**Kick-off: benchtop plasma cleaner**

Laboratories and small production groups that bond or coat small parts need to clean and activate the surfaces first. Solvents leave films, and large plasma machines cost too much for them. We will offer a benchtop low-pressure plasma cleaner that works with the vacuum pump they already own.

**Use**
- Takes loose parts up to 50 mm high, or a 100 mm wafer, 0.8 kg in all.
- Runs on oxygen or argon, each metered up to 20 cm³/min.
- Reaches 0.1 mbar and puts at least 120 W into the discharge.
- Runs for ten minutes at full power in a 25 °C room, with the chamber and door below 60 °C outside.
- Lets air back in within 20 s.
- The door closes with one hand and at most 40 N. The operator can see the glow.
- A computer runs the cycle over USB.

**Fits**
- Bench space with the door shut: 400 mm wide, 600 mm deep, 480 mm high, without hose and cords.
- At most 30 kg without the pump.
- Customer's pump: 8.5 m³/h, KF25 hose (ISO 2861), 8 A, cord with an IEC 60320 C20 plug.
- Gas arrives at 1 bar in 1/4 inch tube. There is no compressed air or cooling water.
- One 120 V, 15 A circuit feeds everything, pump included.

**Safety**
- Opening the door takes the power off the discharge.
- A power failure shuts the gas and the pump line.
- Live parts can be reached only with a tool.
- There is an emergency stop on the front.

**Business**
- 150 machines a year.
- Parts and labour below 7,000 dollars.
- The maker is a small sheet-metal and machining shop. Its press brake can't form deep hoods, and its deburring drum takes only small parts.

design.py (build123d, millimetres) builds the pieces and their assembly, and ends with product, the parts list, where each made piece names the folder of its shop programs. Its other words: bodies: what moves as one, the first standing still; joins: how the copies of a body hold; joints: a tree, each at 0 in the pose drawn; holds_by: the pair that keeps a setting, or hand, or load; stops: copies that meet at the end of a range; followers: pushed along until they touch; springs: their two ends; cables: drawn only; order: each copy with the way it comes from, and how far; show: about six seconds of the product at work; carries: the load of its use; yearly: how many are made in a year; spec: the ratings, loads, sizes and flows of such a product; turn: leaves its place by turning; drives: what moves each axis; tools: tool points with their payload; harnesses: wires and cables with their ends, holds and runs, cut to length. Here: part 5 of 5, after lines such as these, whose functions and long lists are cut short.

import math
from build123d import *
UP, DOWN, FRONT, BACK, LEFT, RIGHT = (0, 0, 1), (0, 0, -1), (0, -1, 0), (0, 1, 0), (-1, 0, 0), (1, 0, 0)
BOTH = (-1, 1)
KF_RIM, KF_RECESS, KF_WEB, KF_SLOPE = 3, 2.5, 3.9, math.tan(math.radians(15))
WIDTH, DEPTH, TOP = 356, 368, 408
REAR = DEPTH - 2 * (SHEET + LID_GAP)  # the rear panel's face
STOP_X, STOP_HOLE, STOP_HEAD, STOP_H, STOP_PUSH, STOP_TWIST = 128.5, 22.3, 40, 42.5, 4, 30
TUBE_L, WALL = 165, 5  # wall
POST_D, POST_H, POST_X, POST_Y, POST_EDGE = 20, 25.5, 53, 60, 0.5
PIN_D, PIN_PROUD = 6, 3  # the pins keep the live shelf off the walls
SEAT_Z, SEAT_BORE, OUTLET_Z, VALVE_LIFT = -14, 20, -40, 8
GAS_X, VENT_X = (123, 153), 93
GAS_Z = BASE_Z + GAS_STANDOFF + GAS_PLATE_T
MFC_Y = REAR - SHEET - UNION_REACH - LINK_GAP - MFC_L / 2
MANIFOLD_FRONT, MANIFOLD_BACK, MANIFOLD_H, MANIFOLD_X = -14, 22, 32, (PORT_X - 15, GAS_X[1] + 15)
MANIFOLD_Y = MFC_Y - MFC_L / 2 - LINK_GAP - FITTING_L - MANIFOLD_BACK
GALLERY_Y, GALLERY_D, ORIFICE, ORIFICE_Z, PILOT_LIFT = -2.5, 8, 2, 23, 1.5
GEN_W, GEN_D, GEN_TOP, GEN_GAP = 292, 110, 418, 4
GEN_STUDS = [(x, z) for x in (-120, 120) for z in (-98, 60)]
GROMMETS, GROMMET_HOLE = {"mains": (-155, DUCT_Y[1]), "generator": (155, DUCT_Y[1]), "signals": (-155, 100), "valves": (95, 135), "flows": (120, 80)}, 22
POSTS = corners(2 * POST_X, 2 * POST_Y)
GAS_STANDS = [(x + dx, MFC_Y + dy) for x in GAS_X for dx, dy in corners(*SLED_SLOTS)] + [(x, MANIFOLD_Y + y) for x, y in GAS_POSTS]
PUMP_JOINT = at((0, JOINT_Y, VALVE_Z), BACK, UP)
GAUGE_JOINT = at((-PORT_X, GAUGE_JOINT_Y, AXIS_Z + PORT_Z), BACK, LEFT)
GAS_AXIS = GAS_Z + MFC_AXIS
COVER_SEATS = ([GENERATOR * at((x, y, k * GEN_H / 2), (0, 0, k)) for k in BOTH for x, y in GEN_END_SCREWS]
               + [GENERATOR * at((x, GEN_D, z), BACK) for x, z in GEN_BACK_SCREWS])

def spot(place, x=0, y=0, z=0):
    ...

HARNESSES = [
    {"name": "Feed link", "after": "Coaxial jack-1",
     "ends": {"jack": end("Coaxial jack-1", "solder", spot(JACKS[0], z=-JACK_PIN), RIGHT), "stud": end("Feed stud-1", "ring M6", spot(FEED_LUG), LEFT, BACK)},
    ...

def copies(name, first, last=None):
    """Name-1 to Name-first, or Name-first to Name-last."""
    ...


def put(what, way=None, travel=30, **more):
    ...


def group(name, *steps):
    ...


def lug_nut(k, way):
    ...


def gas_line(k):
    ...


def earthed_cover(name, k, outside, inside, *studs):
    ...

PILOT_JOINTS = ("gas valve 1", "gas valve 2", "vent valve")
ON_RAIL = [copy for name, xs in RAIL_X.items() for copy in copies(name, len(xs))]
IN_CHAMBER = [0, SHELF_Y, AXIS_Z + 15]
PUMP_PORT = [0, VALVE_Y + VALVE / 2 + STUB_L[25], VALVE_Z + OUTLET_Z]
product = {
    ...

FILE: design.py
    # Supplies and loads; the controller's firmware, which runs the cycle, is not part of this design:
    #   120 V 60 Hz 15 A: Mains inlet > Breaker > Terminals 1, 2 (L) and 3, 4 (N); Inlet wires and Mains loom, AWG14
    #     Fuse terminal 1 > Control supply, 1.2 A, AWG18
    #     Contactor poles 1 and 2 > Pump relay and Terminal 5 > Pump outlet, 8 A; Rail links and Mains loom, AWG14
    #     Contactor poles 1 and 2 > Fuse terminal 2 and Generator relay, Terminal 6 > cord 3 x 1 > Power connector > Generator supply, 2.2 A
    #   Earth: Mains inlet > Earth stud 1 > Earth terminals and Rail > Pump outlet, chamber, Earth stud 2 > Generator supply
    #     Rail > Deck > Earth studs 4 and 5 > a lead to each Side panel and the Lid; Deck washers > Front panel; chamber > Cradle > Base; Flange > Door earth > Door
    #     Earth stud 3 > Ground bond > Inverter board J5: the 0 V of both boards, the cable screens and the USB socket
    #   24 V 4.2 A: Control supply > Control board J1; Rail loom, AWG18
    #     J3 > stop button's break contact > J2 > Contactor's coil, 0.13 A; J2 > Pump relay's coil, 0.08 A; J3 > lamp, 0.02 A; Panel loom and Rail loom
    #     Contactor pole 3 > J5, three Valve coils of 0.17 A, and J6, Lift solenoid, 3 A for 0.2 s, then pulsed to 0.9 A, 6 W; J7 cabinet fan, 0.08 A; Valve loom
    #     J4 > Chamber thermostat > Door switch > J2 > Generator relay's coil, 0.02 A: an open door, a hot wall or a lost vacuum takes the mains off the generator
    #     J8, J9 Flow controllers, 0.17 A, 0 to 5 V both ways; J10 Gauge, 0 to 10 V; J12 Data socket; a screened cable each
    #     J11 > Control socket > Inverter board J3: set point, power reading, and the enable, in series with vacuum interlock, Door switch and Thermostat; Generator cable
    #   48 V 4.2 A: Generator supply > Inverter board J1; J2 > Primary winding, 5.5 A, cut off at peaks of 11 A, AWG18; J4 > generator fan, 12 V 0.17 A
    #   750 V 50 kHz, to 0.35 A: Secondary winding > Output board > Coaxial jack 2 > Coaxial cable > Coaxial jack 1 > Feed link > Feed stud > Feed strap > Electrode
    #     back by chamber > the cable's screen > Generator chassis > Earth stud 3 > Output board > Secondary winding
    "cables": [],
    "harnesses": HARNESSES,
    "order": [
        put("Base-1"),
        put(copies("Sole nut", 8), UP), put("Sill nut-1", RIGHT), put("Sill nut-2", LEFT),
        put(copies("Cradle nut", 4) + copies("Gas standoff", len(GAS_STANDS)), DOWN),
        group("front", put("Front panel-1"),
              put(copies("Front panel nut", 4), RIGHT), put(copies("Front panel nut", 5, 8), LEFT), put(["Front panel nut-9", *copies("Flange nut", 4)], BACK),
              put(["Top nut-1", "Top nut-3"], DOWN), put("Deck stud-1", LEFT), put("Deck stud-2", RIGHT), put("Deck washer-1", RIGHT), put("Deck washer-2", LEFT),
              put("Catch block-1", FRONT), put(copies("Block screw", 2), BACK),
              put("Nameplate-1", FRONT), put(copies("Nameplate rivet", 2), FRONT),
              put(["Lamp body-1", "Lamp lens-1"], FRONT, 40), put("Lamp nut-1", BACK, 40),
              put("Stop guard-1", FRONT), put(["Stop body-1", "Stop head-1"], FRONT, 100), put("Stop nut-1", BACK, 60)),
        put("@front", FRONT, 60), put(copies("Sole screw", 2), DOWN), put(copies("Foot", 2), DOWN), put(copies("Foot screw", 2), DOWN),
        put(["Cradle-1", "Tie mount-2"], UP, 40), put(copies("Cradle washer", 4), UP), put(copies("Cradle screw", 4), UP),

        group("chamber", put("Back plate-1"), put("Pump stub-1", BACK), put("Gauge stub-1", BACK),
              group("tube", put("Chamber tube-1"), *[put(f"Shelf pin-{k}", path=[[0, 0, 2 * WALL], [0, y, 0]]) for k, (_, y) in enumerate(POSTS, 1)]),
              put("@tube", FRONT), put("Flange-1", FRONT),
              put("Port screen-1", FRONT, 200), put("Chamber fitting-1", BACK, 70), put("Chamber thermostat-1", BACK, 70),
              group("feedthrough", put("Feed stud-1"), put("Stud O-ring-1", BACK, 50), put("Feed bush-1", BACK, 50), put("Bush O-ring-1", BACK, 50),
                    group("strap", put("Feed strap-1"), put("Strap nut-1", DOWN)), put("@strap", FRONT), put("Strap screw-1", FRONT)),
              put("@feedthrough", FRONT, 230), put("Feed collar-1", BACK, 70),
              put("Collar washer-1", BACK, 70), put("Feed disc spring-1", BACK, 70), put("Feed nut-1", BACK, 70), put("Shield-1", BACK, 70), put(copies("Shield screw", 2), BACK, 70),
              put("Coaxial jack-1", LEFT, 70), put("Feed washer-1", BACK, 70), put("Feed nut-2", BACK, 70),
              put("Shield lid-1", BACK), put(copies("Shield lid screw", 2), BACK)),
        put("@chamber", FRONT, 300), put(copies("Flange screw", 4), FRONT), put(copies("Cradle washer", 5, 6), BACK), put(copies("Apron screw", 2), BACK),
        put(["Door switch-1", "Switch plunger-1"], BACK),
        group("shelf", put("Electrode-1"), put(copies("Post", 4), DOWN), put(copies("Post nut", 4), path=[[0, POST_D, 0], [0, 0, -POST_H]]), put(copies("Post screw", 4), UP)),
        put("@shelf", path=[[0, 0, PIN_PROUD + 2], [0, -180, 0]]), put("Electrode screw-1", path=[[0, 0, 15], [0, -60, 0]]),

        group("valve", put("Valve body-1"), put("Pump stub-2", FRONT), put("Pump stub-3", BACK),
              group("valve insert", put("Bellows collar-1"), put("Valve bellows-1", DOWN), put("Poppet-1", DOWN, 70), put("Seat O-ring-1", DOWN)),
              put("Bonnet O-ring-1", UP), put("@valve insert", UP, 50), put("Valve spring-1", UP, 70),
              group("valve top", put("Bonnet-1"), put("Stem guide-1", UP)), put("@valve top", UP, 50), put(copies("Bonnet screw", 4), UP),
              put(["Lift solenoid-1", "Lift plunger-1"], UP)),
        group("pump seal", put("Pump centring ring-1"), put("Pump O-ring-1", BACK)), put("@pump seal", BACK),
        put("@valve", BACK, 140), put("Pump clamp fork-1", LEFT, 60), put("Pump clamp bow-1", RIGHT, 60), put("Clamp pin-1", BACK, 25), put("Wing nut-1", RIGHT),
        put(copies("Cradle washer", 7, 8), FRONT, 20), put(copies("Valve screw", 2), FRONT, 20),
        group("gauge seal", put("Gauge centring ring-1"), put("Gauge O-ring-1", BACK)), put("@gauge seal", BACK),
        put("Gauge-1", BACK, 60), put("Gauge clamp fork-1", path=[[0, 0, -21], [-80, 0, 0]]), put("Gauge clamp bow-1", UP, 60),
        put("Clamp pin-2", path=[[0, -18, 0], [0, 0, 60]]), put("Wing nut-2", UP),

        group("gas panel", put("Manifold-1"), put("Gallery plug-1", LEFT), put("Gallery plug-2", RIGHT),
              put(copies("Manifold fitting", 3), BACK), put("Vent filter-1", BACK), put(copies("Coil O-ring", 3), UP),
              *[put([f"Valve coil-{k}", f"Valve plunger-{k}"], UP) for k in (1, 2, 3)],
              put("Gas plate-1", DOWN), put(copies("Gas unit screw", 5, 6), DOWN)),
        put("@gas panel", path=[[0, 0, 7], [160, 0, 0]]), put(copies("Gas plate screw", 9, 12), UP, 130), put("Feed tube-1", BACK, 200), *gas_line(1), *gas_line(2),

        group("deck", put("Deck-1"), put(copies("Deck nut", 2), FRONT), put(copies("Rail nut", 6) + copies("Board standoff", 6) + copies("Earth stud", 4, 5), DOWN),
              put(copies("Deck grommet", len(GROMMETS)), UP),
              put(["Rail-1", *copies("Duct", 2)], UP), put(copies("Rail screw", 2) + copies("Duct screw", 4), UP, 60),
              *[put(name, UP, 60) for name in ON_RAIL], put(copies("Jumper", 3), UP),
              put("Control board-1", UP), put(copies("Board screw", 6), UP), *lug_nut(7, UP), *lug_nut(8, UP), *lug_nut(9, UP)),
        put("@deck", BACK, 380), *[put(f"Deck stud nut-{k}", path=[[-12 * s, 0, 0], [0, 30, 0], [0, 0, 130]]) for k, s in enumerate(BOTH, 1)],

        group("rear", put("Rear panel-1"), put(copies("Rear panel nut", 4), RIGHT), put(copies("Rear panel nut", 5, 8), LEFT), put(copies("Socket nut", 4), FRONT),
              put(["Top nut-2", "Top nut-4"], DOWN), put("Earth stud-1", BACK), put(["Mains inlet-1", "Pump outlet-1"], BACK, 40), put(copies("Socket screw", 4), BACK),
              put(["Breaker-1", "Breaker toggle-1"], FRONT), put("Data socket-1", FRONT), put(copies("Insert screw", 4), BACK), *lug_nut(1, FRONT),
              put(["Fan frame-1", "Fan rotor-1"], FRONT), put(copies("Fan screw", 4), BACK, 45), put(copies("Fan nut", 4), FRONT)),
        put("@rear", BACK, 110), put(copies("Sole screw", 3, 4), DOWN), put(copies("Foot", 3, 4), DOWN), put(copies("Foot screw", 3, 4), DOWN),
        put(copies("Deck screw", 2), BACK), put(copies("Bulkhead nut", 3, 4), path=[[0, -3, 0], [0, 0, 25], [0, -20, 0], [90, 0, 0]]),
        put(copies("Bulkhead nut", 2), BACK), put(copies("Gas bulkhead", 2), BACK, 40), put(copies("Tube nut", 2), BACK),
        *lug_nut(2, FRONT), put("Toothed washer-10", BACK), put("Earth washer-10", BACK), put("Earth screw-1", BACK),

        group("generator", put("Generator chassis-1"),
              *[put(f"Cover nut-{k}", path=[spot(Pos(-p.position) * p, z=-10), [-math.copysign(20, p.position.X), 0, 0], [0, GEN_D, 0]]) for k, p in enumerate(COVER_SEATS, 1)],
              put(copies("Generator stud", 4), BACK), put(copies("Earth stud", 2, 3) + copies("Output standoff", 2), FRONT), put("Tie mount-1", BACK),
              put(["Coaxial jack-2", "Control socket-1", "Power connector-1"], FRONT, 40), put(copies("Jack nut", 3), BACK),
              group("toroid", put("Ferrite ring-1"), *[put(f"{name}-1", in_place="wound") for name in ("Secondary winding", "Winding barrier", "Primary winding")]),
              put("Transformer screw-1", FRONT, 60), put("Transformer pad-1", BACK, 120), put("@toroid", BACK, 120), put("Transformer pad-2", BACK, 90),
              put("Transformer disc-1", BACK, 90), put("Transformer nut-1", BACK, 90), put("Output board-1", BACK, 120), put(copies("Output screw", 2), BACK, 120),
              group("power stage", put("Heat sink-1"), put([*copies("Power transistor", 4), "Thermostat-1", *copies("Inverter spacer", 4)], LEFT),
                    put(copies("Transistor screw", 5), LEFT), put("Inverter board-1", LEFT), put(copies("Inverter screw", 4), LEFT)),
              put("@power stage", BACK, 120), put(copies("Sink screw", 2), FRONT), put("Generator supply-1", BACK, 120), put(copies("Supply screw", 4), FRONT),
              *lug_nut(3, BACK), *lug_nut(4, BACK), *lug_nut(5, BACK), *lug_nut(6, BACK),
              group("generator lid", put("Generator cover-1"), put(["Generator fan frame-1", "Generator fan rotor-1"], UP), put(copies("Fan screw", 5, 8), DOWN, 45), put(copies("Fan nut", 5, 8), UP)),
              put("@generator lid", BACK, 120), put(copies("Cover screw", 6), DOWN), put(copies("Cover screw", 7, 12), UP), put(copies("Cover screw", 13, 16), BACK),
              put(copies("Generator spacer", 4), FRONT)),
        put("@generator", BACK, 60), *[put(f"Generator nut-{k}", path=[[0, -25, 0], [math.copysign(90, x), 0, 0]]) for k, (x, _) in enumerate(GEN_STUDS, 1)],
        put("Coaxial plug-1", LEFT), put("Coaxial plug-2", FRONT), put(copies("Duct cover", 2), UP, 100),

        group("door", put("Door-1"), put("Door O-ring-1", BACK), put("Window O-ring-1", FRONT), put("Window-1", FRONT), put("Window cushion-1", FRONT),
              put("Viewport ring-1", FRONT), put(copies("Viewport screw", 4), FRONT),
              put(["Fixed hinge leaf-1", "Door hinge leaf-1"], LEFT), put(copies("Door disc spring", 4), LEFT), put(copies("Door disc spring", 5, 8), LEFT), put(copies("Door screw", 4), LEFT)),
        put("@door", FRONT, 60), put(copies("Jamb screw", 4), LEFT), put(copies("Bond washer", 2), DOWN, 20), put(copies("Bond screw", 2), DOWN, 20),
        earthed_cover("left side", 1, LEFT, RIGHT, *copies("Side stud", 2)), put("@left side", LEFT), put(copies("Side screw", 7), LEFT),
        earthed_cover("right side", 2, RIGHT, LEFT, *copies("Side stud", 3, 4)), put("@right side", RIGHT), put(copies("Side screw", 8, 14), RIGHT),
        earthed_cover("lid", 3, UP, DOWN), put("@lid", UP),
        put(copies("Top screw", 4), UP), put("Lid screw-1", FRONT), put(copies("Lid screw", 2, 3), LEFT), put(copies("Lid screw", 4, 5), RIGHT),
    ],
    "show": [
        {"move": {"door": 110, "door float": 1}, "seconds": 1.5},
        {"move": {"door": 0}, "seconds": 1.2},
        {"move": {"isolation valve": VALVE_LIFT, "door float": 0}, "seconds": 0.4},
        {"move": {"gas valve 1": PILOT_LIFT, "gas valve 2": PILOT_LIFT}, "seconds": 0.3},
        {"move": {"cabinet fan": 1440, "generator fan": 1440}, "light": True, "seconds": 1.2, "steady": True},
        {"move": {"isolation valve": 0, "gas valve 1": 0, "gas valve 2": 0}, "seconds": 0.3},
        {"move": {"vent valve": PILOT_LIFT, "door float": 1}, "seconds": 0.3},
        {"move": {"door": 95}, "seconds": 1.2},
        {"move": {"stop.slide": STOP_PUSH, "vent valve": 0}, "seconds": 0.3},
    ],
    "spec": {
        "grams": 25000,
        "size": [WIDTH, None, None],
        "loads": [{"in": "Chamber tube-1", "bar": 1}],
        "work": [{"drive": "isolation valve", "by": "motor", "out": "isolation valve", "travel": VALVE_LIFT, "newtons": 50, "rated": 140}],
        # Watts without the pump. The range is that of walls, seals and feedthrough, which the Chamber thermostat guards.
        # The shelf is uncooled and touches only metal and alumina: at full power it passes 100 C in two minutes and settles near 250 C
        "volts": 120, "watts": 300, "mbar": 0.05, "bar": 1, "meets": ["O2 plasma"], "range_c": [15, 100], "hot": {"Electrode-1": 250},
        "vacuum": ["Chamber tube-1", "Flange-1", "Back plate-1", "Door-1", "Window-1", "Gauge stub-1", *copies("Pump stub", 3), "Valve body-1",
                   "Bellows collar-1", "Valve bellows-1", "Poppet-1", *copies("Shelf pin", 4)],
        "wetted": ["Electrode-1", *copies("Post", 4), "Feed strap-1", "Feed stud-1", "Feed bush-1", "Manifold-1", "Feed tube-1", *copies("Gas link", 4)],
        "mates": [
            ["Pump stub-3", "KF25 flange", PUMP_PORT, list(BACK)],
            ["Pump stub-1", "KF25 flange", spot(PUMP_JOINT, z=-KF_WEB / 2), list(BACK)],
            ["Gauge stub-1", "KF16 flange", spot(GAUGE_JOINT, z=-KF_WEB / 2), list(BACK)],
            ["Pump centring ring-1", "KF25 ring"],
            *[[f"Flow controller-{k}", "MFC foot", [x, MFC_Y, GAS_Z], list(DOWN)] for k, x in enumerate(GAS_X, 1)],
            ["Coaxial jack-1", "N jack"],
        ],
        "flows": [
            {"of": "air", "bar": 1, "in": IN_CHAMBER, "out": [0, PUMP_PORT[1] - 5, PUMP_PORT[2]], "open": {"isolation valve": VALVE_LIFT}, "shut": {"isolation valve": 0}, "bore": 3},
            *[{"of": gas, "bar": 1, "in": [x, REAR + 10, GAS_AXIS], "out": IN_CHAMBER, "open": {name: PILOT_LIFT}, "shut": {name: 0}, "bore": 1}
              for gas, x, name in zip(("oxygen", "argon"), GAS_X, PILOT_JOINTS)],
            {"of": "air", "bar": 1, "in": [VENT_X, MANIFOLD_Y + MANIFOLD_BACK + 10, GAS_AXIS], "out": IN_CHAMBER, "open": {"vent valve": PILOT_LIFT}, "shut": {"vent valve": 0}, "bore": 1},
        ],
    },
}
